We keep hearing from people with small bedrooms who want a reading light but have no room for a table lamp, and no wiring in the wall. So I'd like a plug-in wall lamp with a shade you tilt by hand. It should aim anywhere from straight down, out through level, to straight up, and stay where it's left. One hand should do it, with no more than about 6 N at the rim. Keep it under 170 mm wide and never more than 300 mm out from the wall, and under 1 kg with cord and bulb. People will buy ordinary E14 bulbs, up to 45 mm across and 80 mm long. The bulb should sit at least 50 mm inside the mouth so it doesn't glare. You should be able to switch it from bed.

It's for dry rooms at 230 V, with the flat two-pin plug (EN 50075). That has no earth, so it must pass EN 60598 as a double-insulated lamp, including a 60 N pull on the cord. It has to carry four times its own weight, and a 50 N knock on the shade from the side mustn't bend it for good. Buyers will put it on a solid wall themselves, with a drill, 6 mm plugs and a screwdriver. I don't want screw heads showing on the outside where the shade tilts.

Plan on 20,000 a year at a middle price: it should feel solid, but it isn't a luxury piece. We're a sheet-metal lamp maker with our own presses and paint line. Final assembly is a few people at a bench with hand tools, so nothing that has to be adjusted lamp by lamp.

# The design

**What the lamp has to hold**

Three loads matter. The lamp's own weight, about 8 N, becomes 31 N at four times, and no more than 14 N of it hangs at each side of the shade. A knock puts 50 N on it sideways. A tug on the cord puts 60 N on whatever grips it. The hardest position for the tilt is the shade pointing level, when its weight has the longest lever.

**Where to hang the shade**

A knuckle at the crown is the simplest joint to reach, but it holds the shade by its far end. The shade is 0.35 kg of steel with its centre of gravity about 90 mm from the crown, so it would need 0.31 N m. Pivots through the side walls, 49 mm below the crown, bring that lever down to 41 mm: 0.35 × 9.81 × 0.041 = 0.14 N m.

One side arm of 20 x 3 mm strip would take the whole knock: 50 N × 120 mm over 23.3 mm³ beside a 4.5 mm screw hole is 258 MPa, above the 235 MPa yield of S235. A U-bracket with two legs halves it to 129 MPa and hangs the shade in the middle.

**Bell size and distance from the wall**

The bell is 150 mm across the mouth and 176 mm high. With the longest bulb, the tip stays 64 mm above the rim. The pivot axis stands 120 mm from the wall, so the hanging rim clears the wall by 45 mm. The rim stays off the wall until at least 23 degrees past straight up; past straight down, the cord guard stops it at about 14 degrees. With the shade level, 38 mm remains between the cord grip and the bracket's back for the cord to turn. The rim's corner swings on a 147.5 mm radius, so the lamp never reaches further than 268 mm.

**A pivot that needs no adjusting**

A plain screw squeezing the stack would change its grip with every variation in paint thickness, and each lamp would have to be set by feel. Instead, two disc springs in series press each pivot, and a collared thumb screw fixes their height. The collar seats on a steel boss; the springs then sit about half flat, once the paint is counted, and push with about 105 N. Squeezing the pair another 0.2 mm adds less than 20 N. They are a special size, 0.35 mm thick, bought to their force at the fitted height: the standard 0.4 mm spring would push with about 135 N, and at the worst the shade would need about 7 N at the rim.

The shade wall is tapered and round, so a nylon saddle on each side of it gives flat faces square to the axis. The outer saddle rubs on the boss's painted flange. On the inside, a greased hard washer turns against the springs. With assumed friction of 0.25 and 0.12, each pivot holds 105 N × (0.25 × 5.5 + 0.12 × 4.1 mm) = 0.20 N m, so the pair holds 0.39 N m against the 0.14 N m needed.

**Getting the shade between the legs**

Fixed studs long enough to carry the springs would reach some 12 mm inward. Each leg would have to be sprung about 9.5 mm to let the saddles past, which risks a permanent bend. Instead, short tapped bosses are welded inside the legs, and each outer saddle has a slot open toward the crown. The shade slides up, the bosses' spigots run down the slots, and the thumb screws go in from inside. Their 8 mm collars fill the unslotted part of the bores, so the shade cannot slide out again. Nothing passes through the legs.

**Holding the cord without an earth**

The two-core cord, 5.5 mm over its braid, leaves through a brass grip on the crown. The grip is also the outer nut of the M10 x 1 lamp tube. Inside it, a nylon liner carries two teeth, and a nylon screw squeezes the cord against them to 3.7 mm. A steel screw could cut the sheath and make the unearthed shade live. The pull goes from liner to the grip's lip: 60 N over a 10.6 mm² ring is 5.7 MPa. A shrunk sleeve lines the tube. The tube's two flats sit in a matching crown hole, so changing a bulb can't twist the cord.

The middle of the bracket's back stands 15 mm off the wall. The cord loops over it and drops behind, so the switch's weight doesn't drag on the shade. The in-line switch hangs about 370 mm below the pivot, which is 430 mm above the floor with the pivot at 800.

Behind the bracket the cord runs down inside a steel guard, a channel open to the wall that reaches 112 mm below the pivot. The rim of a forced shade could press a bare cord against the wall, cut its sheath and make the shade live. The guard stops the rim itself, 15 mm off the wall, with the cord behind the steel; a stop in the pivot would only turn the saddles' nylon necks in the thin shade wall. The guard's edges end 0.3 mm short of the wall, so the bracket's feet seat first and a hard push goes into the wall. Past straight up the rim meets the bare wall, where no cord runs.

**Fixing to the wall**

Two screws go through the bracket's feet, one in a hole and one in a short slot that forgives the buyer's drilling. They sit 3 mm above the strip's middle, which makes a 13 mm heel. With the shade level, the lamp's moment of about 0.8 N m pulls each plug with 31 N, or about 125 N at four times the weight. The screws are close to the legs, where a 150 mm blade passes over the pivots.

**How the pieces are made**

- The shade is 0.6 mm DC01, deep drawn in three stages, then trimmed and pierced. It needs a wall that opens toward the mouth, a large dome radius and a flat crown. 0.8 mm sheet would add 0.12 kg.
- The bracket is S235 strip from a progressive die, with holes clear of the bends and a 3 mm inside radius at the legs.
- The cord guard is folded from 1 mm DC01, with its ends rounded for the cord, spot welded behind the middle of the bracket and coated with it.
- The bosses are cold headed in C10C, tapped and projection welded, both on one mandrel to keep them in line. They are powder coated with the bracket, their threads and seats plugged.
- Saddles and liner are moulded PA6. The grip is turned brass.
- Holder, tube, springs, washers, screws, switch, cord and plug are bought.

**Order of work**

1. Weld the bosses and the cord guard to the bracket; coat bracket and shade.
2. Put the outer saddles through the shade wall and press the inner ones on.
3. Put springs and washer on each thumb screw.
4. Lock the holder on its tube, then sleeve and wire the cord.
5. Slide the shade between the legs and tighten the thumb screws by hand.
6. Put the liner in the grip and start the grip screw in it. Pass cord and tube through the crown, screw on the grip and drive its screw.
7. Fit the switch and test.

The buyer lays the cord behind the bracket and into its guard before screwing it to the wall, because the 13.7 mm thick plug would hardly pass the 14 mm deep guard afterwards.

**Check against the brief**

- Width: met, 150 mm. Reach: met, 268 mm at most.
- Mass: met, about 0.79 kg.
- Aim: met, straight down to straight up, with about 14 degrees beyond down and 23 beyond up.
- Stays put: 0.39 N m against 0.14 on the assumed friction, to be confirmed on first samples. Weak springs with low friction are estimated at 0.16 N m, still above the 0.14 needed, but the cord's stiffness isn't in that sum and must be added.
- Hand force: met on the assumed friction, with about 4 N to raise the shade, (0.39 + 0.14) / 0.127. At the worst, stiff springs with high friction hold 0.58 N m and need (0.58 + 0.14) / 0.127 = 5.7 N, just under the 6 N limit before the cord's stiffness is added. The push at the rim is to be measured on first samples; if it is over, spring force or friction must be held closer.
- Bulb: met, 64 mm inside the mouth.
- Switch from bed: not shown. The switch may hang below the mattress top, so its place on the cord must be settled against bed heights.
- Four times the weight: met in the bracket. A leg sees 14 × 120 / 200 = 8 MPa, and twist in the foot about 31 MPa. The wall plugs' hold at 125 N each is to be tested.
- Side knock: met in the strip at pivot height, with 129 MPa. At the rim, with the shade hanging or level, it loads the feet and plugs harder. Hanging, it adds about 50 N up or down at each pivot, and so some 110 MPa of twist in the feet: √(129² + 3 × 110²) = 230 MPa, with no real margin to yield. The feet must be worked out in full and strengthened as needed, then tested with the plugs and the shade's thin wall.
- Cord pull of 60 N: to be tested, and again after warm storage, since nylon and sheath relax. The 1.8 mm squeeze is deliberately hard.
- EN 60598 insulation and heating: to be tested.
- No screw heads outside at the tilt joints: met, they are inside the shade.
- Plug and home fixing: met, with an EN 50075 plug and two screws in 6 mm wall plugs.
- Bench assembly without adjustment: not shown until the thumb screws' locking patches let fingers seat the collars; check on first samples, and order a lighter patch if they don't.
- Middle price: not costed; due before release, at 20,000 a year.

Accepted weak spots: only the two screws keep the bracket level. The screwdriver goes in about 6 degrees askew, unless the shade is taken off first.

design.py (build123d, millimetres) builds the pieces and their assembly, and ends with product, the parts list, where each made piece names the folder of its shop programs. Its other words: bodies: what moves as one, the first standing still; joins: how the copies of a body hold; joints: a tree, each at 0 in the pose drawn; holds_by: the pair that keeps a setting, or hand, or load; flexible: thin and springy; cables: drawn only; order: each copy with the way it comes from, and how far; show: about six seconds of the product at work; stands: false if it is held, hung or bolted down; mounted: what a wall, door or bench holds; yearly: how many are made in a year; spec: the ratings, loads, sizes and flows of such a product.

FILE: design.py
"""Plug-in wall lamp: a bell shade that tilts in a U-bracket. The wall is the plane y = 0."""
import math

from build123d import *


# Shade; its origin is where its axis crosses the pivot axis
MOUTH_D = 150
SHADE_H = 176
TAPER = 7.5  # degrees a side
DOME_R = 44
SHADE_T = 0.6
RIM_R = 0.25  # the trimmed edge is linished round
CROWN_Z = 49  # crown above the pivot axis
CROWN_PLAY = 0.4  # round the lamp tube, before the coat
TILT = 24  # outward from straight down
OVERSWING = 23  # past straight up, where the rim meets the wall
GUARD_SWING = 14  # past straight down, where the rim meets the cord guard
TILT_RANGE = [-GUARD_SWING - TILT, 180 + OVERSWING - TILT]
RIM_Z = CROWN_Z - SHADE_H

# Bracket: a square U, level on the wall
STRIP_W = 20
STRIP_T = 3
BEND_R = 3
LEG_X = 63.5  # inner face of each leg
REACH = 120  # wall to pivot axis
TIP = 14  # pivot axis to the leg's end
TIP_R = 11
TIP_CORNER_R = 5
STRIP_EDGE_R = 0.4  # tumbled, since the cord lies over it
BRIDGE_W = 50  # the back stands off the wall here: the cord loops over it, and drops behind it
BRIDGE_H = 15
BRIDGE_ANGLE = 60
GUARD_W, GUARD_T, GUARD_BEND_R = 40, 1, 1  # the cord guard, a channel welded behind the bridge
GUARD_TOP, GUARD_L = 4, 116  # from above the strip's middle to 8 below the place where the rim meets it
GUARD_GAP = 0.3  # to the wall, so that the bracket's feet seat first
GUARD_EDGE_R = 0.3  # its ends are rounded for the cord
FIXING_PITCH = 102  # close to the legs, where a 150 mm blade passes over the pivots, 6 degrees askew
FIXING_Z = 3  # above the strip's middle, for a longer heel
FIXING_D, FIXING_SLOT = 4.5, 7  # one hole, and one slot that takes up the error in the wall's holes
PIVOT_Z = 800  # above the floor

# Friction pivot
PIVOT_M, PIVOT_PITCH = 4, 0.7
JOURNAL_D = 8
BOSS_D = 14
BOSS_FLANGE = 2.5
BOSS_L = 6  # as welded it is still 0.6 deeper than the screw is long
RELIEF_D, RELIEF_L = 4.5, 2 * PIVOT_PITCH  # takes the run-out of the screw's thread, so that its collar seats
RING_D, RING_W, RING_H = 10, 1, 0.4  # projection for the weld
HEADED_R = 0.2
SADDLE_D = 15
SADDLE_BORE = 8.4
SLOT_FLOOR_X = 57
NECK_D, NECK_FLATS = 11.6, 10.4  # three flats key the saddles to the shade, one way only
NECK_CORNER_R = 1.5
NECK_PLAY = 0.4  # in the shade, before the coat
NECK_PRESS = 0.08  # in the inner saddle
NECK_SHORT, NECK_CHAMFER = 0.4, 0.25  # the neck ends clear of the inner saddle's floor
SADDLE_FLOOR = 1
DRAFT = 1
SHOULDER_L, SCREW_THREAD_L, HEAD_D, HEAD_H, KNURLS = 6, 5, 16, 3.5, 46  # thumb screw DIN 464 M4 x 5
WASHER_ID, WASHER_OD, WASHER_T = 8.1, 14, 1  # shim ring DIN 988
SPRING_OD, SPRING_ID, SPRING_T = 16, 8.2, 0.35  # a special size, 0.88 high when free; two in series, rim to rim
SPRING_FITTED = 0.75  # 0.63 once boss and shade are coated: 105 N; both pivots then hold 0.39 N m, and the level shade needs 0.14
OUTER_FACE_X = LEG_X - BOSS_FLANGE
SEAT_X = LEG_X - BOSS_L
SPRINGS_X = SEAT_X - SHOULDER_L + SPRING_FITTED
WASHER_X = SPRINGS_X + SPRING_FITTED
INNER_FACE_X = WASHER_X + WASHER_T
NECK_END_X = INNER_FACE_X + SADDLE_FLOOR + NECK_SHORT

# Lamp tube M10 x 1, the lamp holder's entry; its two flats key the holder to the crown
TUBE_D, TUBE_PITCH, TUBE_L, TUBE_BORE, TUBE_FLATS = 10, 1, 18, 7.5, 9
TUBE_OUT = 4.5  # above the crown
LOCK_WASHER_ID, LOCK_WASHER_OD, LOCK_WASHER_T = 10.5, 18, 0.9
NUT_AF, NUT_T = 14, 3

# Cord grip, which is the tube's outer nut; its origin is its seat on the crown
GRIP_D = 13
GRIP_H = 15
GRIP_EDGE_R = 1.5
GRIP_BORE, GRIP_THREAD_L = 9, 5.5
LIP_D, LIP_H = 8, 1  # the lip takes the cord's pull from the liner
GRIP_SCREW_M, GRIP_SCREW_PITCH = 6, 0.75  # a fine thread for the thin wall
GRIP_SCREW_Z = 9.5
GRIP_SCREW_L, GRIP_POINT_D = 6, 4
CORD_D = 5.5
SLEEVE_L, SLEEVE_T = 25, 0.3  # heat-shrink: it binds the braid's end, and lines the lamp tube as far as the liner

# Grip liner
LINER_D, LINER_L, LINER_NECK_D = 8.8, 10, 7.8
LINER_BORE = 6.5  # for braided cords up to 6.3
LINER_MOUTH_R = 0.4
WINDOW_H, WINDOW_Y = 7, 1  # its height, and its edges' distance from the axis
POCKET_Y = 3.8  # opposite the screw, the wall is hollowed out round two teeth
TOOTH_Y, TOOTH_PITCH, TOOTH_TIP, TOOTH_ROOT = 3, 4, 0.4, 1.4
CORD_GAP = 3.7  # with the screw flush, sheath and cores lie flat against the teeth, and bulge between them

# E14 lamp holder and bulb
HOLDER_H, HOLDER_D, HOLDER_CAP_H, HOLDER_SKIRT = 53, 31, 26, 28
HOLDER_ENTRY_H, HOLDER_NECK_D = 10, 7
LOCK_M, LOCK_PITCH, LOCK_L, LOCK_Z = 3, 0.5, 3, 4  # the collar's set screw bears on a flat of the tube
HOLDER_ROOM_Z = 14
SHEATH_END = HOLDER_ROOM_Z + 1
HOLDER_FLOOR = 25.5
CONTACT_Z = 27
SHELL_Z, SHELL_H = 29.5, 15.5
CORE_D, NEUTRAL_X = 2, 6.3
E14_D, E14_PITCH = 13.8, 2.82  # Edison thread E14
BULB_D, BULB_L, BULB_CAP_L, BULB_NECK, BULB_SEAM = 45, 80, 21, 17.5, 46

# In-line switch; the cord runs along its x, its back lies on z = 0
SWITCH_L, SWITCH_W, SWITCH_WAIST, SWITCH_H = 68, 20, 17.5, 13
SWITCH_CORNER_R, SWITCH_EDGE_R = 5, 2.5
SWITCH_ENTRY = 9
ROCKER_L, ROCKER_W, ROCKER_TILT, ROCKER_Z = 17, 10, 8, 10.5  # on the far face

# Flat two-pin plug to EN 50075
PLUG_W, PLUG_FLAT, PLUG_T, PLUG_L, PLUG_SLEEVE = 35.3, 26.1, 13.7, 34, 18
PIN_D, PIN_L, PIN_PITCH = 4, 19, 18.6

# Wall fixings
WALL_SCREW_D, WALL_SCREW_L = 4.2, 38
WALL_PLUG_D, WALL_PLUG_L = 6, 30

UP = (Align.CENTER, Align.CENTER, Align.MIN)
DOWN = (Align.CENTER, Align.CENTER, Align.MAX)


def tan(degrees):
    return math.tan(math.radians(degrees))


def bell(inset=0, past=0):
    """The solid within the shade's outer face, drawn in by inset and run on past the rim."""
    mouth = MOUTH_D / 2 - inset / math.cos(math.radians(TAPER))
    top, bottom = CROWN_Z - inset, RIM_Z - past
    with BuildPart() as solid:
        with BuildSketch(Plane.XZ) as half:
            Polygon((0, bottom), (mouth + past * tan(TAPER), bottom), (mouth - (SHADE_H - inset) * tan(TAPER), top), (0, top), align=None)
            fillet(half.vertices().group_by(Axis.Y)[-1].sort_by(Axis.X)[-1], DOME_R - inset)
        revolve(axis=Axis.Z)
    return solid.part


def tube_section(play=0):
    with BuildSketch() as section:
        Circle((TUBE_D + play) / 2)
        Rectangle(TUBE_FLATS + play, 2 * TUBE_D, mode=Mode.INTERSECT)
    return section.sketch


def neck_section(play=0):
    """The outer saddle's neck; its round side, +y, points to the crown."""
    flats = NECK_FLATS + play
    with BuildSketch() as section:
        Circle((NECK_D + play) / 2)
        with Locations((0, -flats / 2)):
            Rectangle(flats, 2 * NECK_D, align=(Align.CENTER, Align.MIN), mode=Mode.INTERSECT)
        fillet(section.vertices(), NECK_CORNER_R + play / 2)
    return section.sketch


def make_shade():
    outside, inside, crown_hole, pivot_hole = bell(), bell(SHADE_T, 1), tube_section(CROWN_PLAY), neck_section(NECK_PLAY)
    with BuildPart() as shade:
        add(outside)
        add(inside, mode=Mode.SUBTRACT)
        fillet(shade.edges().group_by(Axis.Z)[0], RIM_R)
        with BuildSketch():
            add(crown_hole)
        extrude(amount=2 * CROWN_Z, mode=Mode.SUBTRACT)
        with BuildSketch(Plane.YZ):
            add(pivot_hole)
        extrude(amount=MOUTH_D, both=True, mode=Mode.SUBTRACT)
    return shade.part


def leg_outline(length):
    """A leg seen from the side: the pivot is at the origin, and the strip runs along +x."""
    with BuildSketch() as leg:
        with Locations((TIP_R - TIP, 0)):
            Circle(TIP_R)
            Rectangle(length + TIP - TIP_R, STRIP_W, align=(Align.MIN, Align.CENTER))
        Rectangle(4 * length, STRIP_W, mode=Mode.INTERSECT)
        fillet(leg.vertices().filter_by_position(Axis.X, -TIP + 1, 0), TIP_CORNER_R)
    return leg.sketch


def make_bracket():
    """Its origin is the middle of the face that lies on the wall."""
    mid, foot = STRIP_T / 2, BRIDGE_W / 2 + BRIDGE_H / tan(BRIDGE_ANGLE)
    right = [(BRIDGE_W / 2, -mid - BRIDGE_H), (foot, -mid), (LEG_X + mid, -mid), (LEG_X + mid, -REACH - 2 * TIP)]
    side = leg_outline(2 * REACH)
    with BuildPart() as bracket:
        with BuildLine():
            FilletPolyline(*[(-x, y) for x, y in reversed(right)], *right, radius=BEND_R + mid)
        with BuildSketch(Plane.XZ.offset(REACH + 2 * TIP)):
            with Locations((-LEG_X - mid, 0)):
                RectangleRounded(STRIP_T, STRIP_W, STRIP_EDGE_R)
        sweep()
        with BuildSketch(Plane.YZ):
            with Locations((-REACH, 0)):
                add(side)
        extrude(amount=2 * LEG_X, both=True, mode=Mode.INTERSECT)
        with BuildSketch(Plane.XZ):
            with Locations((FIXING_PITCH / 2, FIXING_Z)):
                Circle(FIXING_D / 2)
            with Locations((-FIXING_PITCH / 2, FIXING_Z)):
                SlotOverall(FIXING_SLOT, FIXING_D)
        extrude(amount=STRIP_T, mode=Mode.SUBTRACT)
    return bracket.part


def make_cord_guard():
    """A channel open to the wall: the cord runs down inside it, and a forced rim stops on it. Drawn in the bracket's coordinates."""
    with BuildPart() as guard:
        for inset, mode in ((0, Mode.ADD), (GUARD_T, Mode.SUBTRACT)):
            with BuildSketch(Plane.XY.offset(GUARD_TOP)) as section:
                with Locations((0, inset - BRIDGE_H)):
                    Rectangle(GUARD_W - 2 * inset, BRIDGE_H - GUARD_GAP, align=(Align.CENTER, Align.MIN))
                fillet(section.vertices().group_by(Axis.Y)[0], GUARD_BEND_R + GUARD_T - inset)
            extrude(amount=-GUARD_L, mode=mode)
        fillet(guard.edges().group_by(Axis.Z)[0] + guard.edges().group_by(Axis.Z)[-1], GUARD_EDGE_R)
    return guard.part


def make_pivot_boss():
    """Its ring is welded to the leg at z = 0; the outer saddle rubs on the flange, and turns on the spigot."""
    with BuildPart() as boss:
        with Locations((0, 0, RING_H)):
            Cylinder(BOSS_D / 2, BOSS_FLANGE - RING_H, align=UP)
            Cylinder(JOURNAL_D / 2, BOSS_L - RING_H, align=UP)
        fillet(boss.edges().filter_by(GeomType.CIRCLE), HEADED_R)
        with BuildSketch(Plane.XZ):  # the ring sinks a little in the weld, and the legs spring that far
            Polygon(*[(RING_D / 2 + s * w, z) for s, w, z in ((-1, RING_W / 2, 0), (1, RING_W / 2, 0), (1, RING_W / 2 + RING_H, RING_H), (-1, RING_W / 2 + RING_H, RING_H))], align=None)
        revolve(axis=Axis.Z)
        with Locations((0, 0, BOSS_L - RELIEF_L)):  # the relief, and its cone down to the thread
            CounterSinkHole(PIVOT_M / 2, RELIEF_D / 2, counter_sink_angle=90)
    return boss.part


def saddle_slot():
    """Open toward the crown: the boss's spigot slides down it into the bore."""
    with BuildPart() as slot:
        with BuildSketch(Plane.YZ.offset(SLOT_FLOOR_X)):
            Rectangle(SADDLE_BORE, SADDLE_D, align=(Align.CENTER, Align.MIN))
        extrude(amount=OUTER_FACE_X - SLOT_FLOOR_X)
    return slot.part


def make_outer_saddle():
    """Drawn in the shade's coordinates, on the +x side."""
    shade, neck, slot = bell(), neck_section(), saddle_slot()
    face = Plane.YZ.offset(OUTER_FACE_X)
    with BuildPart() as saddle:
        with BuildSketch(face):
            Circle(SADDLE_D / 2)
        extrude(amount=OUTER_FACE_X - NECK_END_X, dir=(-1, 0, 0), taper=DRAFT)
        add(shade, mode=Mode.SUBTRACT)
        with BuildSketch(face):
            add(neck)
        extrude(amount=OUTER_FACE_X - NECK_END_X, dir=(-1, 0, 0))
        chamfer(saddle.faces().sort_by(Axis.X)[0].edges(), NECK_CHAMFER)
        with Locations(face):
            Hole(SADDLE_BORE / 2, SADDLE_D)
        add(slot, mode=Mode.SUBTRACT)
    return saddle.part


def make_inner_saddle():
    """It is pressed on the neck, so that both saddles stay in the shade. Drawn in the shade's coordinates, on the +x side."""
    room, pocket = bell(SHADE_T), neck_section(-NECK_PRESS)
    face = Plane.YZ.offset(INNER_FACE_X)
    with BuildPart() as saddle:
        with BuildSketch(face):
            Circle(SADDLE_D / 2)
        extrude(amount=OUTER_FACE_X - INNER_FACE_X, taper=DRAFT)
        add(room, mode=Mode.INTERSECT)
        with BuildSketch(face.offset(SADDLE_FLOOR)):
            add(pocket)
        extrude(amount=SADDLE_D, mode=Mode.SUBTRACT)
        with Locations(face):
            Hole(SADDLE_BORE / 2, SADDLE_D)
    return saddle.part


def make_pivot_screw():
    """Its shoulder, on z = 0, seats on the boss and so sets the springs; the thread points to -z."""
    with BuildPart() as screw:
        with Locations((0, 0, SHOULDER_L)):
            Cylinder(HEAD_D / 2, HEAD_H, align=UP)
        chamfer(screw.edges().filter_by(GeomType.CIRCLE), 0.4)
        with Locations((0, 0, SHOULDER_L)), PolarLocations(HEAD_D / 2, KNURLS):
            Box(0.5, 0.5, HEAD_H, rotation=(0, 0, 45), align=UP, mode=Mode.SUBTRACT)
        Cylinder(JOURNAL_D / 2, SHOULDER_L, align=UP)
        Cylinder(PIVOT_M / 2, SCREW_THREAD_L, align=DOWN)
        chamfer(screw.edges().group_by(Axis.Z)[0], 0.4)
    return screw.part


def make_cord_grip():
    with BuildPart() as grip:
        Cylinder(GRIP_D / 2, GRIP_H, align=UP)
        fillet(grip.edges().group_by(Axis.Z)[-1], GRIP_EDGE_R)
        Hole(LIP_D / 2)
        Cylinder(GRIP_BORE / 2, GRIP_H - LIP_H, align=UP, mode=Mode.SUBTRACT)
        Cylinder(TUBE_D / 2, GRIP_THREAD_L, align=UP, mode=Mode.SUBTRACT)
        with BuildSketch(Plane.XZ):
            with Locations((0, GRIP_SCREW_Z)):
                Circle(GRIP_SCREW_M / 2)
        extrude(amount=GRIP_D, mode=Mode.SUBTRACT)
    return grip.part


def liner_window():
    """The window for the grip screw, and the toothed pocket that faces it."""
    with BuildPart() as window:
        with BuildSketch(Plane.XZ.offset(-POCKET_Y)):
            with Locations((0, GRIP_SCREW_Z)):
                Rectangle(GRIP_D, WINDOW_H)
        extrude(amount=LINER_D, taper=-DRAFT)
        with BuildSketch():
            with Locations((0, POCKET_Y - LINER_BORE)):
                SlotOverall(2 * LINER_BORE, LINER_BORE, rotation=90)
            with Locations((0, -WINDOW_Y)):
                Rectangle(GRIP_D, GRIP_D, align=(Align.CENTER, Align.MAX))
        extrude(amount=GRIP_H, mode=Mode.INTERSECT)
        with BuildSketch(Plane.YZ):
            with Locations((0, GRIP_SCREW_Z)), GridLocations(0, TOOTH_PITCH, 1, 2):
                Polygon((TOOTH_Y, -TOOTH_TIP / 2), (POCKET_Y, -TOOTH_ROOT / 2), (POCKET_Y, TOOTH_ROOT / 2), (TOOTH_Y, TOOTH_TIP / 2), align=None)
        extrude(amount=LINER_D, both=True, mode=Mode.SUBTRACT)
    return window.part


def liner_sleeve():
    with BuildPart() as sleeve:
        with Locations((0, 0, GRIP_H - LINER_L)):
            Cylinder(LINER_D / 2, LINER_L - LIP_H, align=UP)
            Cylinder(LINER_NECK_D / 2, LINER_L, align=UP)
        for end in (GRIP_H - LINER_L, GRIP_H):  # the bore runs from each end to the window
            with Locations((0, 0, end)):
                Hole(LINER_BORE / 2, abs(end - GRIP_SCREW_Z) - WINDOW_H / 2)
        ends = sleeve.faces().sort_by(Axis.Z)
        fillet([end.inner_wires()[0].edge() for end in (ends[0], ends[-1])], LINER_MOUTH_R)
    return sleeve.part


def make_grip_liner():
    """The cord's anvil, and its bush through the lip; drawn in the grip's coordinates."""
    sleeve, window = liner_sleeve(), liner_window()
    with BuildPart() as liner:
        add(sleeve)
        add(window, mode=Mode.SUBTRACT)
    return liner.part


def make_grip_screw():
    """Its flat point, which presses on the cord, is on z = 0."""
    with BuildPart() as screw:
        Cylinder(GRIP_SCREW_M / 2, GRIP_SCREW_L, align=UP)
        chamfer(screw.edges().group_by(Axis.Z)[0], (GRIP_SCREW_M - GRIP_POINT_D) / 2)
        chamfer(screw.edges().group_by(Axis.Z)[-1], 0.4)
        with Locations((0, 0, GRIP_SCREW_L)):
            Box(1, GRIP_SCREW_M, 1.2, align=DOWN, mode=Mode.SUBTRACT)
    return screw.part


def make_lamp_tube():
    section = tube_section()
    with BuildPart() as tube:
        with BuildSketch():
            add(section)
        extrude(amount=TUBE_L)
        Hole(TUBE_BORE / 2)
        fillet(tube.edges().filter_by(lambda e: e.is_closed), 0.5)
    return tube.part


def make_cord_sleeve():
    with BuildPart() as sleeve:
        Cylinder(CORD_D / 2 + SLEEVE_T, SLEEVE_L, align=DOWN)
        Hole(CORD_D / 2)
    return sleeve.part


def make_washer():
    with BuildPart() as washer:
        Cylinder(WASHER_OD / 2, WASHER_T, align=UP)
        Hole(WASHER_ID / 2)
    return washer.part


def make_disc_spring():
    """Its outer edge is on z = 0, and its inner edge points up."""
    with BuildPart() as spring:
        with BuildSketch(Plane.XZ):
            Polygon((SPRING_OD / 2, 0), (SPRING_OD / 2, SPRING_T), (SPRING_ID / 2, SPRING_FITTED), (SPRING_ID / 2, SPRING_FITTED - SPRING_T), align=None)
        revolve(axis=Axis.Z)
    return spring.part


def make_lock_washer():
    with BuildPart() as washer:
        with BuildSketch():
            Circle(LOCK_WASHER_OD / 2)
            Circle(LOCK_WASHER_ID / 2, mode=Mode.SUBTRACT)
            with PolarLocations(LOCK_WASHER_ID / 2, 9):
                Rectangle(3.5, 1.6, mode=Mode.SUBTRACT)
        extrude(amount=LOCK_WASHER_T)
    return washer.part


def make_crown_nut():
    with BuildPart() as nut:
        with BuildSketch():
            RegularPolygon(NUT_AF / 2, 6, major_radius=False)
            Circle(TUBE_D / 2, mode=Mode.SUBTRACT)
        extrude(amount=NUT_T)
    return nut.part


def make_holder_body():
    """The entry's end face is z = 0, and the bulb goes in from +z."""
    collar = TUBE_D / 2 + LOCK_L
    with BuildPart() as body:
        with BuildSketch(Plane.XZ):
            with BuildLine():
                Polyline((HOLDER_D / 2, 14), (HOLDER_D / 2, HOLDER_CAP_H), (HOLDER_SKIRT / 2, HOLDER_CAP_H), (HOLDER_SKIRT / 2, HOLDER_H), (0, HOLDER_H), (0, 0), (collar, 0), (collar, 7))
                RadiusArc((collar, 7), (HOLDER_D / 2, 14), -14)
            make_face()
        revolve(axis=Axis.Z)
        Cylinder(TUBE_D / 2, HOLDER_ENTRY_H, align=UP, mode=Mode.SUBTRACT)
        Cylinder(HOLDER_NECK_D / 2, HOLDER_ROOM_Z, align=UP, mode=Mode.SUBTRACT)  # this neck keeps the cores from the tube's end
        with Locations((0, 0, HOLDER_ROOM_Z)):  # wiring room
            Cylinder(9, HOLDER_FLOOR - HOLDER_ROOM_Z - 2, align=UP, mode=Mode.SUBTRACT)
        with Locations((0, 0, HOLDER_H)):
            CounterBoreHole(E14_D / 2 + 0.5, HOLDER_SKIRT / 2 - 3, 8, HOLDER_H - HOLDER_FLOOR)
        with Locations((0, 0, HOLDER_FLOOR), (NEUTRAL_X, 0, HOLDER_FLOOR)):  # ways for the two cores
            Hole(CORE_D / 2 + 0.1, 4)
        with Locations(Location((0, 0, LOCK_Z), (0, 90, 0))):
            Cylinder(LOCK_M / 2, collar, align=UP, mode=Mode.SUBTRACT)
    return body.part


def make_holder_screw():
    """Its point, which bears on the tube, is on z = 0."""
    with BuildPart() as screw:
        Cylinder(LOCK_M / 2, LOCK_L, align=UP)
        chamfer(screw.edges().filter_by(GeomType.CIRCLE), 0.3)
        with BuildSketch(Plane.XY.offset(LOCK_L)):
            RegularPolygon(0.75, 6, major_radius=False)
        extrude(amount=-1.2, mode=Mode.SUBTRACT)
    return screw.part


def make_holder_contacts():
    with BuildPart() as contacts:
        with Locations((0, 0, SHELL_Z)):  # screw shell
            Cylinder(E14_D / 2 + 0.45, SHELL_H, align=UP)
            Cylinder(E14_D / 2, SHELL_H, align=UP, mode=Mode.SUBTRACT)
        with Locations((E14_D / 2 + 0.2, 0, HOLDER_FLOOR)):  # its terminal
            Box(0.4, 2, 4.2, align=UP)
        with Locations((0, 0, HOLDER_FLOOR)):  # centre contact
            Cylinder(3.5, CONTACT_Z - HOLDER_FLOOR, align=UP)
    return contacts.part

def make_bulb():
    """Its centre contact is on z = 0."""
    r, globe = E14_D / 2, BULB_D / 2
    seam = (math.sqrt(globe ** 2 - (BULB_L - globe - BULB_SEAM) ** 2), BULB_SEAM)
    with BuildPart() as bulb:
        with BuildSketch(Plane.XZ):
            with BuildLine():
                Polyline((0, BULB_L), (0, 0), (2, 0), (2.8, 1.2), (3.5, 1.2), (5.5, 4), (r, 6), (r, BULB_CAP_L), (BULB_NECK / 2, BULB_CAP_L))
                Spline((BULB_NECK / 2, BULB_CAP_L), seam, tangents=((0, 1), (0.6, 1)))
                ThreePointArc(seam, (globe, BULB_L - globe), (0, BULB_L))
            make_face()
        revolve(axis=Axis.Z)
    return bulb.part


def switch_half(keep):
    """Half of the waisted shell, with a cord entry at each end."""
    x, y, waist = SWITCH_L / 2, SWITCH_W / 2, SWITCH_WAIST / 2
    with BuildPart() as shell:
        with BuildSketch() as plan:
            with BuildLine():
                side = Spline((-x, y), (0, waist), (x, y), tangents=((1, 0.1), (1, -0.1)))
                mirror(side, Plane.XZ)
                Line((x, y), (x, -y))
                Line((-x, y), (-x, -y))
            make_face()
            fillet(plan.vertices(), SWITCH_CORNER_R)
        extrude(amount=SWITCH_H, dir=(0, 0, 1))
        fillet(shell.edges().group_by(Axis.Z)[0] + shell.edges().group_by(Axis.Z)[-1], SWITCH_EDGE_R)
        with Locations(*[Plane((s * x, 0, SWITCH_H / 2), z_dir=(s, 0, 0)) for s in (-1, 1)]):
            Hole(CORD_D / 2 + 0.25, SWITCH_ENTRY)
        split(bisect_by=Plane.XY.offset(SWITCH_H / 2), keep=keep)
    return shell.part


def make_switch_base():
    return switch_half(Keep.BOTTOM)


def make_switch_cover():
    half = switch_half(Keep.TOP)
    with BuildPart() as cover:
        add(half)
        with Locations((0, 0, SWITCH_H)):
            Box(ROCKER_L + 0.5, ROCKER_W + 0.4, SWITCH_H - 1, mode=Mode.SUBTRACT)
        with Locations((0, 0, ROCKER_Z)):
            Cylinder(1.1, ROCKER_W + 2.4, rotation=(90, 0, 0), mode=Mode.SUBTRACT)
    return cover.part

def make_switch_rocker():
    r = ROCKER_L / 2
    with BuildPart() as rocker:
        with BuildSketch(Plane.XZ):
            with Locations(Location((0, ROCKER_Z, 0), (0, 0, ROCKER_TILT))):
                Circle(r)
                Polygon((-r, -1.5), (r, -1.5), (r, 5), (0, 4), (-r, 5), align=None, mode=Mode.INTERSECT)
        extrude(amount=ROCKER_W / 2, both=True)
        with Locations((0, 0, ROCKER_Z)):
            Cylinder(1, ROCKER_W + 2, rotation=(90, 0, 0))
    return rocker.part


def make_plug():
    """Its face is z = 0; the pins point to -z and the cord leaves along +z."""
    with BuildPart() as plug:
        for z, w, f, t in ((0, PLUG_W, PLUG_FLAT, PLUG_T), (19, PLUG_W, PLUG_FLAT, PLUG_T), (PLUG_L, 17, 11, 10)):
            with BuildSketch(Plane.XY.offset(z)) as outline:
                Polygon((-w / 2, 0), (-f / 2, -t / 2), (f / 2, -t / 2), (w / 2, 0), (f / 2, t / 2), (-f / 2, t / 2), align=None)
                fillet(outline.vertices(), 2)
        loft(ruled=True)
        with GridLocations(PIN_PITCH, 0, 2, 1):
            Cylinder(PIN_D / 2, PIN_L, align=DOWN)
        fillet(plug.edges().group_by(Axis.Z)[0], 1.4)
        with Locations((0, 0, PLUG_L)):
            Cone(4.8, 3.8, PLUG_SLEEVE, align=UP)
    return plug.part


def make_wall_screw():
    r = WALL_SCREW_D / 2
    with BuildPart() as screw:
        with BuildSketch(Plane.XZ):
            Polygon((0, -WALL_SCREW_L), (0.4, -WALL_SCREW_L), (r, 3.4 - WALL_SCREW_L), (r, 0), (4, 0), (4, 2), (2.6, 3.5), (0, 3.5), align=None)
        revolve(axis=Axis.Z)
        with Locations((0, 0, 3.5)):
            Box(4.4, 1, 2, align=DOWN, mode=Mode.SUBTRACT)
            Box(1, 4.4, 2, align=DOWN, mode=Mode.SUBTRACT)
    return screw.part


def make_wall_plug():
    with BuildPart() as plug:
        Cylinder(WALL_PLUG_D / 2, WALL_PLUG_L, align=DOWN)
        Hole(1.6)
    return plug.part


# Places
ON_WALL = Pos(0, 0, PIVOT_Z)
PIVOT = Pos(0, -REACH, PIVOT_Z)
HEAD = PIVOT * Rot(-TILT, 0, 0)
SIDES = [HEAD, HEAD * Rot(0, 0, 180)]
INWARD, OUTWARD = Rot(0, -90, 0), Rot(0, 90, 0)
GRIP = HEAD * Pos(0, 0, CROWN_Z)
UNDER_CROWN = GRIP * Pos(0, 0, -SHADE_T) * Rot(180, 0, 0)
HOLDER = UNDER_CROWN * Pos(0, 0, LOCK_WASHER_T + NUT_T)
BULB = HOLDER * Pos(0, 0, CONTACT_Z)
FIXINGS = [ON_WALL * Pos(s * FIXING_PITCH / 2, 0, FIXING_Z) * Rot(90, 0, 0) for s in (1, -1)]
SWITCH = Pos(84.5, -76, PIVOT_Z - 370) * Rot(-9.5, -11.5, 156) * Rot(0, 90, 0) * Pos(0, 0, -SWITCH_H / 2)
PLUG = Pos(350, -40, PLUG_T / 2) * Rot(90, 0, 0)


def at(place, x=0, y=0, z=0):
    return list((place * Pos(x, y, z)).position)


def way(place, x=0, y=0, z=0):
    return list((place * Pos(x, y, z)).position - place.position)


def thread(male, d, pitch, start, end):
    return {"male": male, "d": d, "pitch": pitch, "from": [0, 0, start], "to": [0, 0, end]}


def both(name):
    return [f"{name}-1", f"{name}-2"]


def core(colour, start, end):
    """One core, from the end of the sheath to its terminal in the holder."""
    return {"d": CORE_D, "finish": f"{colour} plastic", "through": [["head", at(HOLDER, x, 0, z), way(HOLDER, z=1)] for x, z in ((start, SHEATH_END), (end, HOLDER_FLOOR))]}


# The cord: out of the grip, a slack loop behind the shade, over the bridge, and down to the switch and plug
UPPER_CORD = [
    ["head", at(HOLDER, z=SHEATH_END), way(GRIP, z=1)],
    ["head", at(GRIP, z=GRIP_H), way(GRIP, z=1)],
    ["head", at(ON_WALL, 0, -73, 67), [0, 1, -0.15]],
    ["frame", at(ON_WALL, -16, -46, -16), [0, 0.1, -1]],
    ["frame", at(ON_WALL, 1, -37, -38), [1, 0.2, 0]],
    ["frame", at(ON_WALL, 21, -31, -18), [0.35, 0.1, 1]],
    ["frame", at(ON_WALL, 23, -28, 2), [0, 0.1, 1]],
    ["frame", at(ON_WALL, 18.5, -BRIDGE_H - STRIP_T / 2, STRIP_W / 2 + CORD_D / 2 + 0.5), [-0.4, 1, 0]],
    ["frame", at(ON_WALL, 13, -4, 0), [-0.1, 0, -1]],
    ["frame", at(ON_WALL, 12.5, -4.5, -21), [0, -0.05, -1]],
    ["frame", at(ON_WALL, 13.5, -8, -108), [0.1, -0.12, -1]],
    ["frame", at(ON_WALL, 40, -32, -193), [0.4, -0.4, -1]],
    ["frame", at(ON_WALL, 70, -60, -278), [0.2, -0.2, -1]],
    ["frame", at(SWITCH, -SWITCH_L / 2, 0, SWITCH_H / 2), way(SWITCH, 1)],
    ["frame", at(SWITCH, SWITCH_ENTRY - SWITCH_L / 2, 0, SWITCH_H / 2), way(SWITCH, 1)],
]
LOWER_CORD = [
    ["frame", at(SWITCH, SWITCH_L / 2 - SWITCH_ENTRY, 0, SWITCH_H / 2), way(SWITCH, 1)],
    ["frame", at(SWITCH, SWITCH_L / 2, 0, SWITCH_H / 2), way(SWITCH, 1)],
    ["frame", at(ON_WALL, 129, -98, -494), [0.45, -0.2, -1]],
    ["frame", at(ON_WALL, 157, -110, -573), [0.25, -0.15, -1]],
    ["frame", at(ON_WALL, 181, -125, -697), [0.2, -0.15, -1]],
    ["frame", [225, -250, CORD_D / 2], [0.3, -1, 0]],
    ["frame", [295, -325, CORD_D / 2], [1, 0, 0]],
    ["frame", [350, -255, CORD_D / 2], [0, 1, 0]],
    ["frame", at(PLUG, z=PLUG_L + PLUG_SLEEVE), way(PLUG, z=-1)],
]
LAMP_HOLDER = "lamp holder E14, plain skirt, M10x1 entry, 250 V, 2 A"  # of a make approved for class II lamps
CORD_SWITCH = "in-line cord switch, waisted, 2 A 250 V, two-pole, round cord"
HOLDER_PARTS = ["Lamp holder body-1", "Lamp holder contacts-1", "Lamp holder screw-1"]
SWITCH_PARTS = ["Switch base-1", "Switch cover-1", "Switch rocker-1"]

if __name__ == "__main__":
    boss, outer_saddle, inner_saddle, washer, spring, pivot_screw = make_pivot_boss(), make_outer_saddle(), make_inner_saddle(), make_washer(), make_disc_spring(), make_pivot_screw()
    wall_screw, wall_plug = make_wall_screw(), make_wall_plug()
    assembly = Compound(children=[
        ON_WALL * make_bracket(),  # Bracket-1
        ON_WALL * make_cord_guard(),  # Cord guard-1
        *[side * Pos(LEG_X, 0, 0) * INWARD * boss for side in SIDES],  # Pivot boss
        HEAD * make_shade(),  # Shade-1
        *[side * outer_saddle for side in SIDES],  # Outer saddle
        *[side * inner_saddle for side in SIDES],  # Inner saddle
        *[side * Pos(WASHER_X, 0, 0) * OUTWARD * washer for side in SIDES],  # Washer
        *[side * Pos(SPRINGS_X, 0, 0) * turn * spring for side in SIDES for turn in (INWARD, OUTWARD)],  # Disc spring
        *[side * Pos(SEAT_X, 0, 0) * INWARD * pivot_screw for side in SIDES],  # Pivot screw
        GRIP * make_cord_grip(),  # Cord grip-1
        GRIP * make_grip_liner(),  # Grip liner-1
        GRIP * Pos(0, TOOTH_Y - CORD_GAP, GRIP_SCREW_Z) * Rot(90, 0, 0) * make_grip_screw(),  # Grip screw-1
        GRIP * Pos(0, 0, TUBE_OUT - TUBE_L) * make_lamp_tube(),  # Lamp tube-1
        UNDER_CROWN * make_lock_washer(),  # Toothed washer-1
        UNDER_CROWN * Pos(0, 0, LOCK_WASHER_T) * make_crown_nut(),  # Crown nut-1
        HOLDER * make_holder_body(),  # Lamp holder body-1
        HOLDER * make_holder_contacts(),  # Lamp holder contacts-1
        HOLDER * Pos(TUBE_FLATS / 2, 0, LOCK_Z) * OUTWARD * make_holder_screw(),  # Lamp holder screw-1
        HOLDER * Pos(0, 0, SHEATH_END) * make_cord_sleeve(),  # Cord sleeve-1
        BULB * make_bulb(),  # Bulb-1
        SWITCH * make_switch_base(),  # Switch base-1
        SWITCH * make_switch_cover(),  # Switch cover-1
        SWITCH * make_switch_rocker(),  # Switch rocker-1
        PLUG * make_plug(),  # Plug-1
        *[place * Pos(0, 0, STRIP_T) * wall_screw for place in FIXINGS],  # Wall screw
        *[place * wall_plug for place in FIXINGS],  # Wall plug
    ])

product = {
    "name": "Wall lamp with tilting bell shade",
    "yearly": 20000,
    "pieces": {
        "Bracket": {"folder": "bracket", "material": "mild steel S235", "finish": "#e9e4df paint"},
        "Cord guard": {"folder": "cord_guard", "material": "steel DC01", "finish": "#e9e4df paint"},
        # It is coated with the bracket; a plug masks only the thread and the screw's seat
        "Pivot boss": {"folder": "pivot_boss", "material": "cold-heading steel C10C", "finish": "#e9e4df paint", "threads": [thread(False, PIVOT_M, PIVOT_PITCH, RING_H, BOSS_L - RELIEF_L)]},
        "Shade": {"folder": "shade", "material": "steel DC01", "finish": "#e9e4df paint"},
        "Outer saddle": {"folder": "outer_saddle", "material": "PA6", "finish": "white plastic"},
        "Inner saddle": {"folder": "inner_saddle", "material": "PA6", "finish": "white plastic"},
        "Pivot screw": {"bought": "knurled thumb screw DIN 464 M4 x 5, with collar, head 16 x 9.5, with locking patch", "material": "steel", "finish": "zinc steel", "grams": 8, "threads": [thread(True, PIVOT_M, PIVOT_PITCH, 0, -SCREW_THREAD_L)]},
        "Cord grip": {"folder": "cord_grip", "material": "brass C360", "finish": "brass", "threads": [
            thread(False, TUBE_D, TUBE_PITCH, 0, GRIP_THREAD_L),
            {"male": False, "d": GRIP_SCREW_M, "pitch": GRIP_SCREW_PITCH, "from": [0, -GRIP_D / 2, GRIP_SCREW_Z], "to": [0, -GRIP_BORE / 2, GRIP_SCREW_Z]}]},
        "Grip liner": {"folder": "grip_liner", "material": "PA6", "finish": "black plastic"},
        "Grip screw": {"bought": "slotted nylon set screw M6x0.75 x 6", "material": "pa66", "finish": "black plastic", "grams": 0.15, "threads": [thread(True, GRIP_SCREW_M, GRIP_SCREW_PITCH, GRIP_SCREW_L, 0)]},
        "Washer": {"bought": "shim ring 8 x 14 x 1, steel, DIN 988", "material": "spring steel", "finish": "bright steel", "grams": 0.8},
        "Disc spring": {"bought": "special disc spring 16 x 8.2 x 0.35, 0.88 high when free, 105 N at 0.63", "material": "spring steel 51CrV4", "finish": "phosphated, dark grey", "grams": 0.41, "flexible": True},
        "Lamp tube": {"bought": "threaded lamp tube M10x1 x 18 with two flats, 9 across, zinc plated steel", "material": "zinc steel", "finish": "zinc steel", "grams": 3.3, "threads": [thread(True, TUBE_D, TUBE_PITCH, 0, TUBE_L)]},
        "Cord sleeve": {"bought": "heat-shrink tubing 9.5/4.8, polyolefin, cut 25 long", "material": "pe", "finish": "black plastic", "grams": 0.15},
        "Toothed washer": {"bought": "toothed lock washer DIN 6797 J, 10.5 x 18 x 0.9", "material": "spring steel", "finish": "zinc steel", "grams": 1},
        "Crown nut": {"bought": "thin panel nut M10x1, hexagon 14, 3 thick, brass", "material": "brass", "finish": "nickel", "grams": 2.5, "threads": [thread(False, TUBE_D, TUBE_PITCH, 0, NUT_T)]},
        "Lamp holder body": {"bought": LAMP_HOLDER, "material": "pbt, glass-filled", "finish": "white plastic", "grams": 15, "threads": [
            thread(False, TUBE_D, TUBE_PITCH, 0, HOLDER_ENTRY_H),
            {"male": False, "d": LOCK_M, "pitch": LOCK_PITCH, "from": [TUBE_D / 2 + LOCK_L, 0, LOCK_Z], "to": [TUBE_D / 2, 0, LOCK_Z]}]},
        "Lamp holder screw": {"bought": LAMP_HOLDER, "material": "steel", "finish": "zinc steel", "grams": 0.1, "threads": [thread(True, LOCK_M, LOCK_PITCH, LOCK_L, 0)]},
        "Lamp holder contacts": {"bought": LAMP_HOLDER, "material": "brass", "finish": "brass", "grams": 4, "threads": [thread(False, E14_D, E14_PITCH, SHELL_Z + SHELL_H, SHELL_Z)]},
        "Bulb": {"bought": "LED golf-ball bulb E14, 45 x 80, 4.9 W, 470 lm, 230 V", "material": "pc", "finish": "opal white", "grams": 21, "threads": [thread(True, E14_D, E14_PITCH, BULB_CAP_L, 6)]},
        "Switch base": {"bought": CORD_SWITCH, "material": "pc", "finish": "black plastic", "grams": 9},
        "Switch cover": {"bought": CORD_SWITCH, "material": "pc", "finish": "black plastic", "grams": 5.5},
        "Switch rocker": {"bought": CORD_SWITCH, "material": "pc", "finish": "black plastic", "grams": 1.5},
        "Plug": {"bought": "European flat mains plug 2.5 A, on braided round cord 2 x 0.75 mm2", "material": "pvc", "finish": "black plastic", "grams": 14},
        "Wall screw": {"bought": f"TAPPING {WALL_SCREW_D}x{WALL_SCREW_L}"},
        "Wall plug": {"bought": "nylon wall plug 6 x 30", "material": "pa6", "finish": "grey plastic", "grams": 0.6},
    },
    "bodies": {
        "frame": ["Bracket-1"],
        # The springs stand still with their screw, and the greased washer turns against them
        "head": ["Shade-1", *both("Outer saddle"), *both("Inner saddle"), *both("Washer"), "Cord grip-1", "Grip liner-1", "Grip screw-1", "Lamp tube-1", "Cord sleeve-1", "Toothed washer-1", "Crown nut-1", *HOLDER_PARTS, "Bulb-1"],
        "rocker": ["Switch rocker-1"],
    },
    "joins": [*[[boss, "Bracket-1", "weld"] for boss in both("Pivot boss")],  # projection welds; one mandrel holds both bosses in line
              ["Cord guard-1", "Bracket-1", "weld"],  # two spot welds
              *[[f"Inner saddle-{n}", f"Outer saddle-{n}", "press"] for n in (1, 2)]],
    "joints": [
        # The cord guard ends the tilt downward; the wall ends it upward, 16 degrees before the shade would meet the bracket
        {"name": "tilt", "type": "hinge", "on": "frame", "moves": "head", "at": at(PIVOT), "axis": [-1, 0, 0], "range": TILT_RANGE, "holds_by": ["Outer saddle-1", "Pivot boss-1"]},
        {"name": "switch", "type": "hinge", "on": "frame", "moves": "rocker", "at": at(SWITCH, z=ROCKER_Z), "axis": way(SWITCH, y=1), "range": [0, 2 * ROCKER_TILT], "holds_by": ["Switch rocker-1", "Switch cover-1"]},
    ],
    "cables": [
        {"d": CORD_D, "finish": "black fabric", "through": UPPER_CORD},
        {"d": CORD_D, "finish": "black fabric", "through": LOWER_CORD},
        core("brown", -CORE_D / 2, 0),
        core("blue", CORE_D / 2, NEUTRAL_X),
    ],
    "order": [
        {"group": "shade", "steps": [
            {"put": ["Shade-1"]},
            *[{"put": [f"Outer saddle-{n}"], "from": way(side, 1), "travel": 10} for n, side in enumerate(SIDES, 1)],
            *[{"put": [f"Inner saddle-{n}"], "path": [way(side, -15), way(side, z=-150)]} for n, side in enumerate(SIDES, 1)]]},
        *[{"group": f"screw {n}", "steps": [
            {"put": [f"Pivot screw-{n}"]},
            *[{"put": [copy], "from": way(side, 1), "travel": 15} for copy in (f"Disc spring-{2 * n - 1}", f"Disc spring-{2 * n}", f"Washer-{n}")]]} for n, side in enumerate(SIDES, 1)],
        # The holder is locked on its tube, wired and tested on the bench
        {"group": "holder", "steps": [
            {"put": ["Lamp tube-1"]},
            {"put": ["Crown nut-1"], "from": way(HEAD, z=-1), "travel": 20},
            {"put": ["Cord sleeve-1"], "from": way(HEAD, z=-1), "travel": 30},
            {"put": HOLDER_PARTS, "from": way(HEAD, z=-1), "travel": 20},
            {"put": ["Toothed washer-1"], "from": way(HEAD, z=1), "travel": 20}]},
        # The screw, started in the window, keeps the liner in line; it is driven flush once the grip is tight on the crown
        {"group": "grip", "steps": [
            {"put": ["Cord grip-1"]},
            {"put": ["Grip liner-1"], "from": way(HEAD, z=-1), "travel": 20},
            {"put": ["Grip screw-1"], "from": way(HEAD, y=-1), "travel": 10}]},
        {"group": "lamp", "steps": [
            {"put": ["Bracket-1"]},
            {"put": ["Cord guard-1"], "from": [0, 1, 0], "travel": 20},
            *[{"put": [f"Pivot boss-{n}"], "from": way(side, -1), "travel": 10} for n, side in enumerate(SIDES, 1)],
            {"put": ["@shade"], "from": way(HEAD, z=-1), "travel": 80},
            *[{"put": [f"@screw {n}"], "path": [way(side, -15), way(side, z=-150)]} for n, side in enumerate(SIDES, 1)],
            {"put": ["@holder"], "from": way(HEAD, z=-1), "travel": 190},
            {"put": ["@grip"], "from": way(HEAD, z=1), "travel": 20},
            {"put": SWITCH_PARTS, "from": [0, -1, 0], "travel": 30},
            {"put": ["Plug-1"], "from": [0, 0, 1], "travel": 30}]},
        {"put": both("Wall plug")},
        {"put": ["@lamp"], "from": [0, -1, 0], "travel": 40},
        {"put": both("Wall screw"), "path": [[0, -WALL_SCREW_L - 2, 0], [0, 0, 80]]},
        {"put": ["Bulb-1"], "from": way(HEAD, z=-1), "travel": 150},
    ],
    "show": [
        {"move": {"switch": 2 * ROCKER_TILT}, "seconds": 0.4},
        {"light": True, "seconds": 0.8},
        {"move": {"tilt": -24}, "seconds": 1.2},
        {"move": {"tilt": 96}, "seconds": 2.2},
        {"move": {"tilt": 0}, "seconds": 1.4},
    ],
    "stands": False,
    "mounted": both("Wall plug"),
    # Class II, without earth: sheath, sleeve, liner and the holder's moulded body are the second insulation. The marked limit is 25 W
    "spec": {"volts": 230, "watts": 4.9, "ip": 20, "mates": [["Lamp holder body-1", "M10x1"]],
             "loads": [{"on": "Cord grip-1", "newtons": 60, "way": way(GRIP, z=1)},  # the cord's test pull
                       {"on": "Shade-1", "newtons": 50, "way": [1, 0, 0]},  # a knock from the side
                       *[{"on": boss, "newtons": 14, "way": [0, 0, -1]} for boss in both("Pivot boss")]]},  # at least four times the weight that hangs here
}
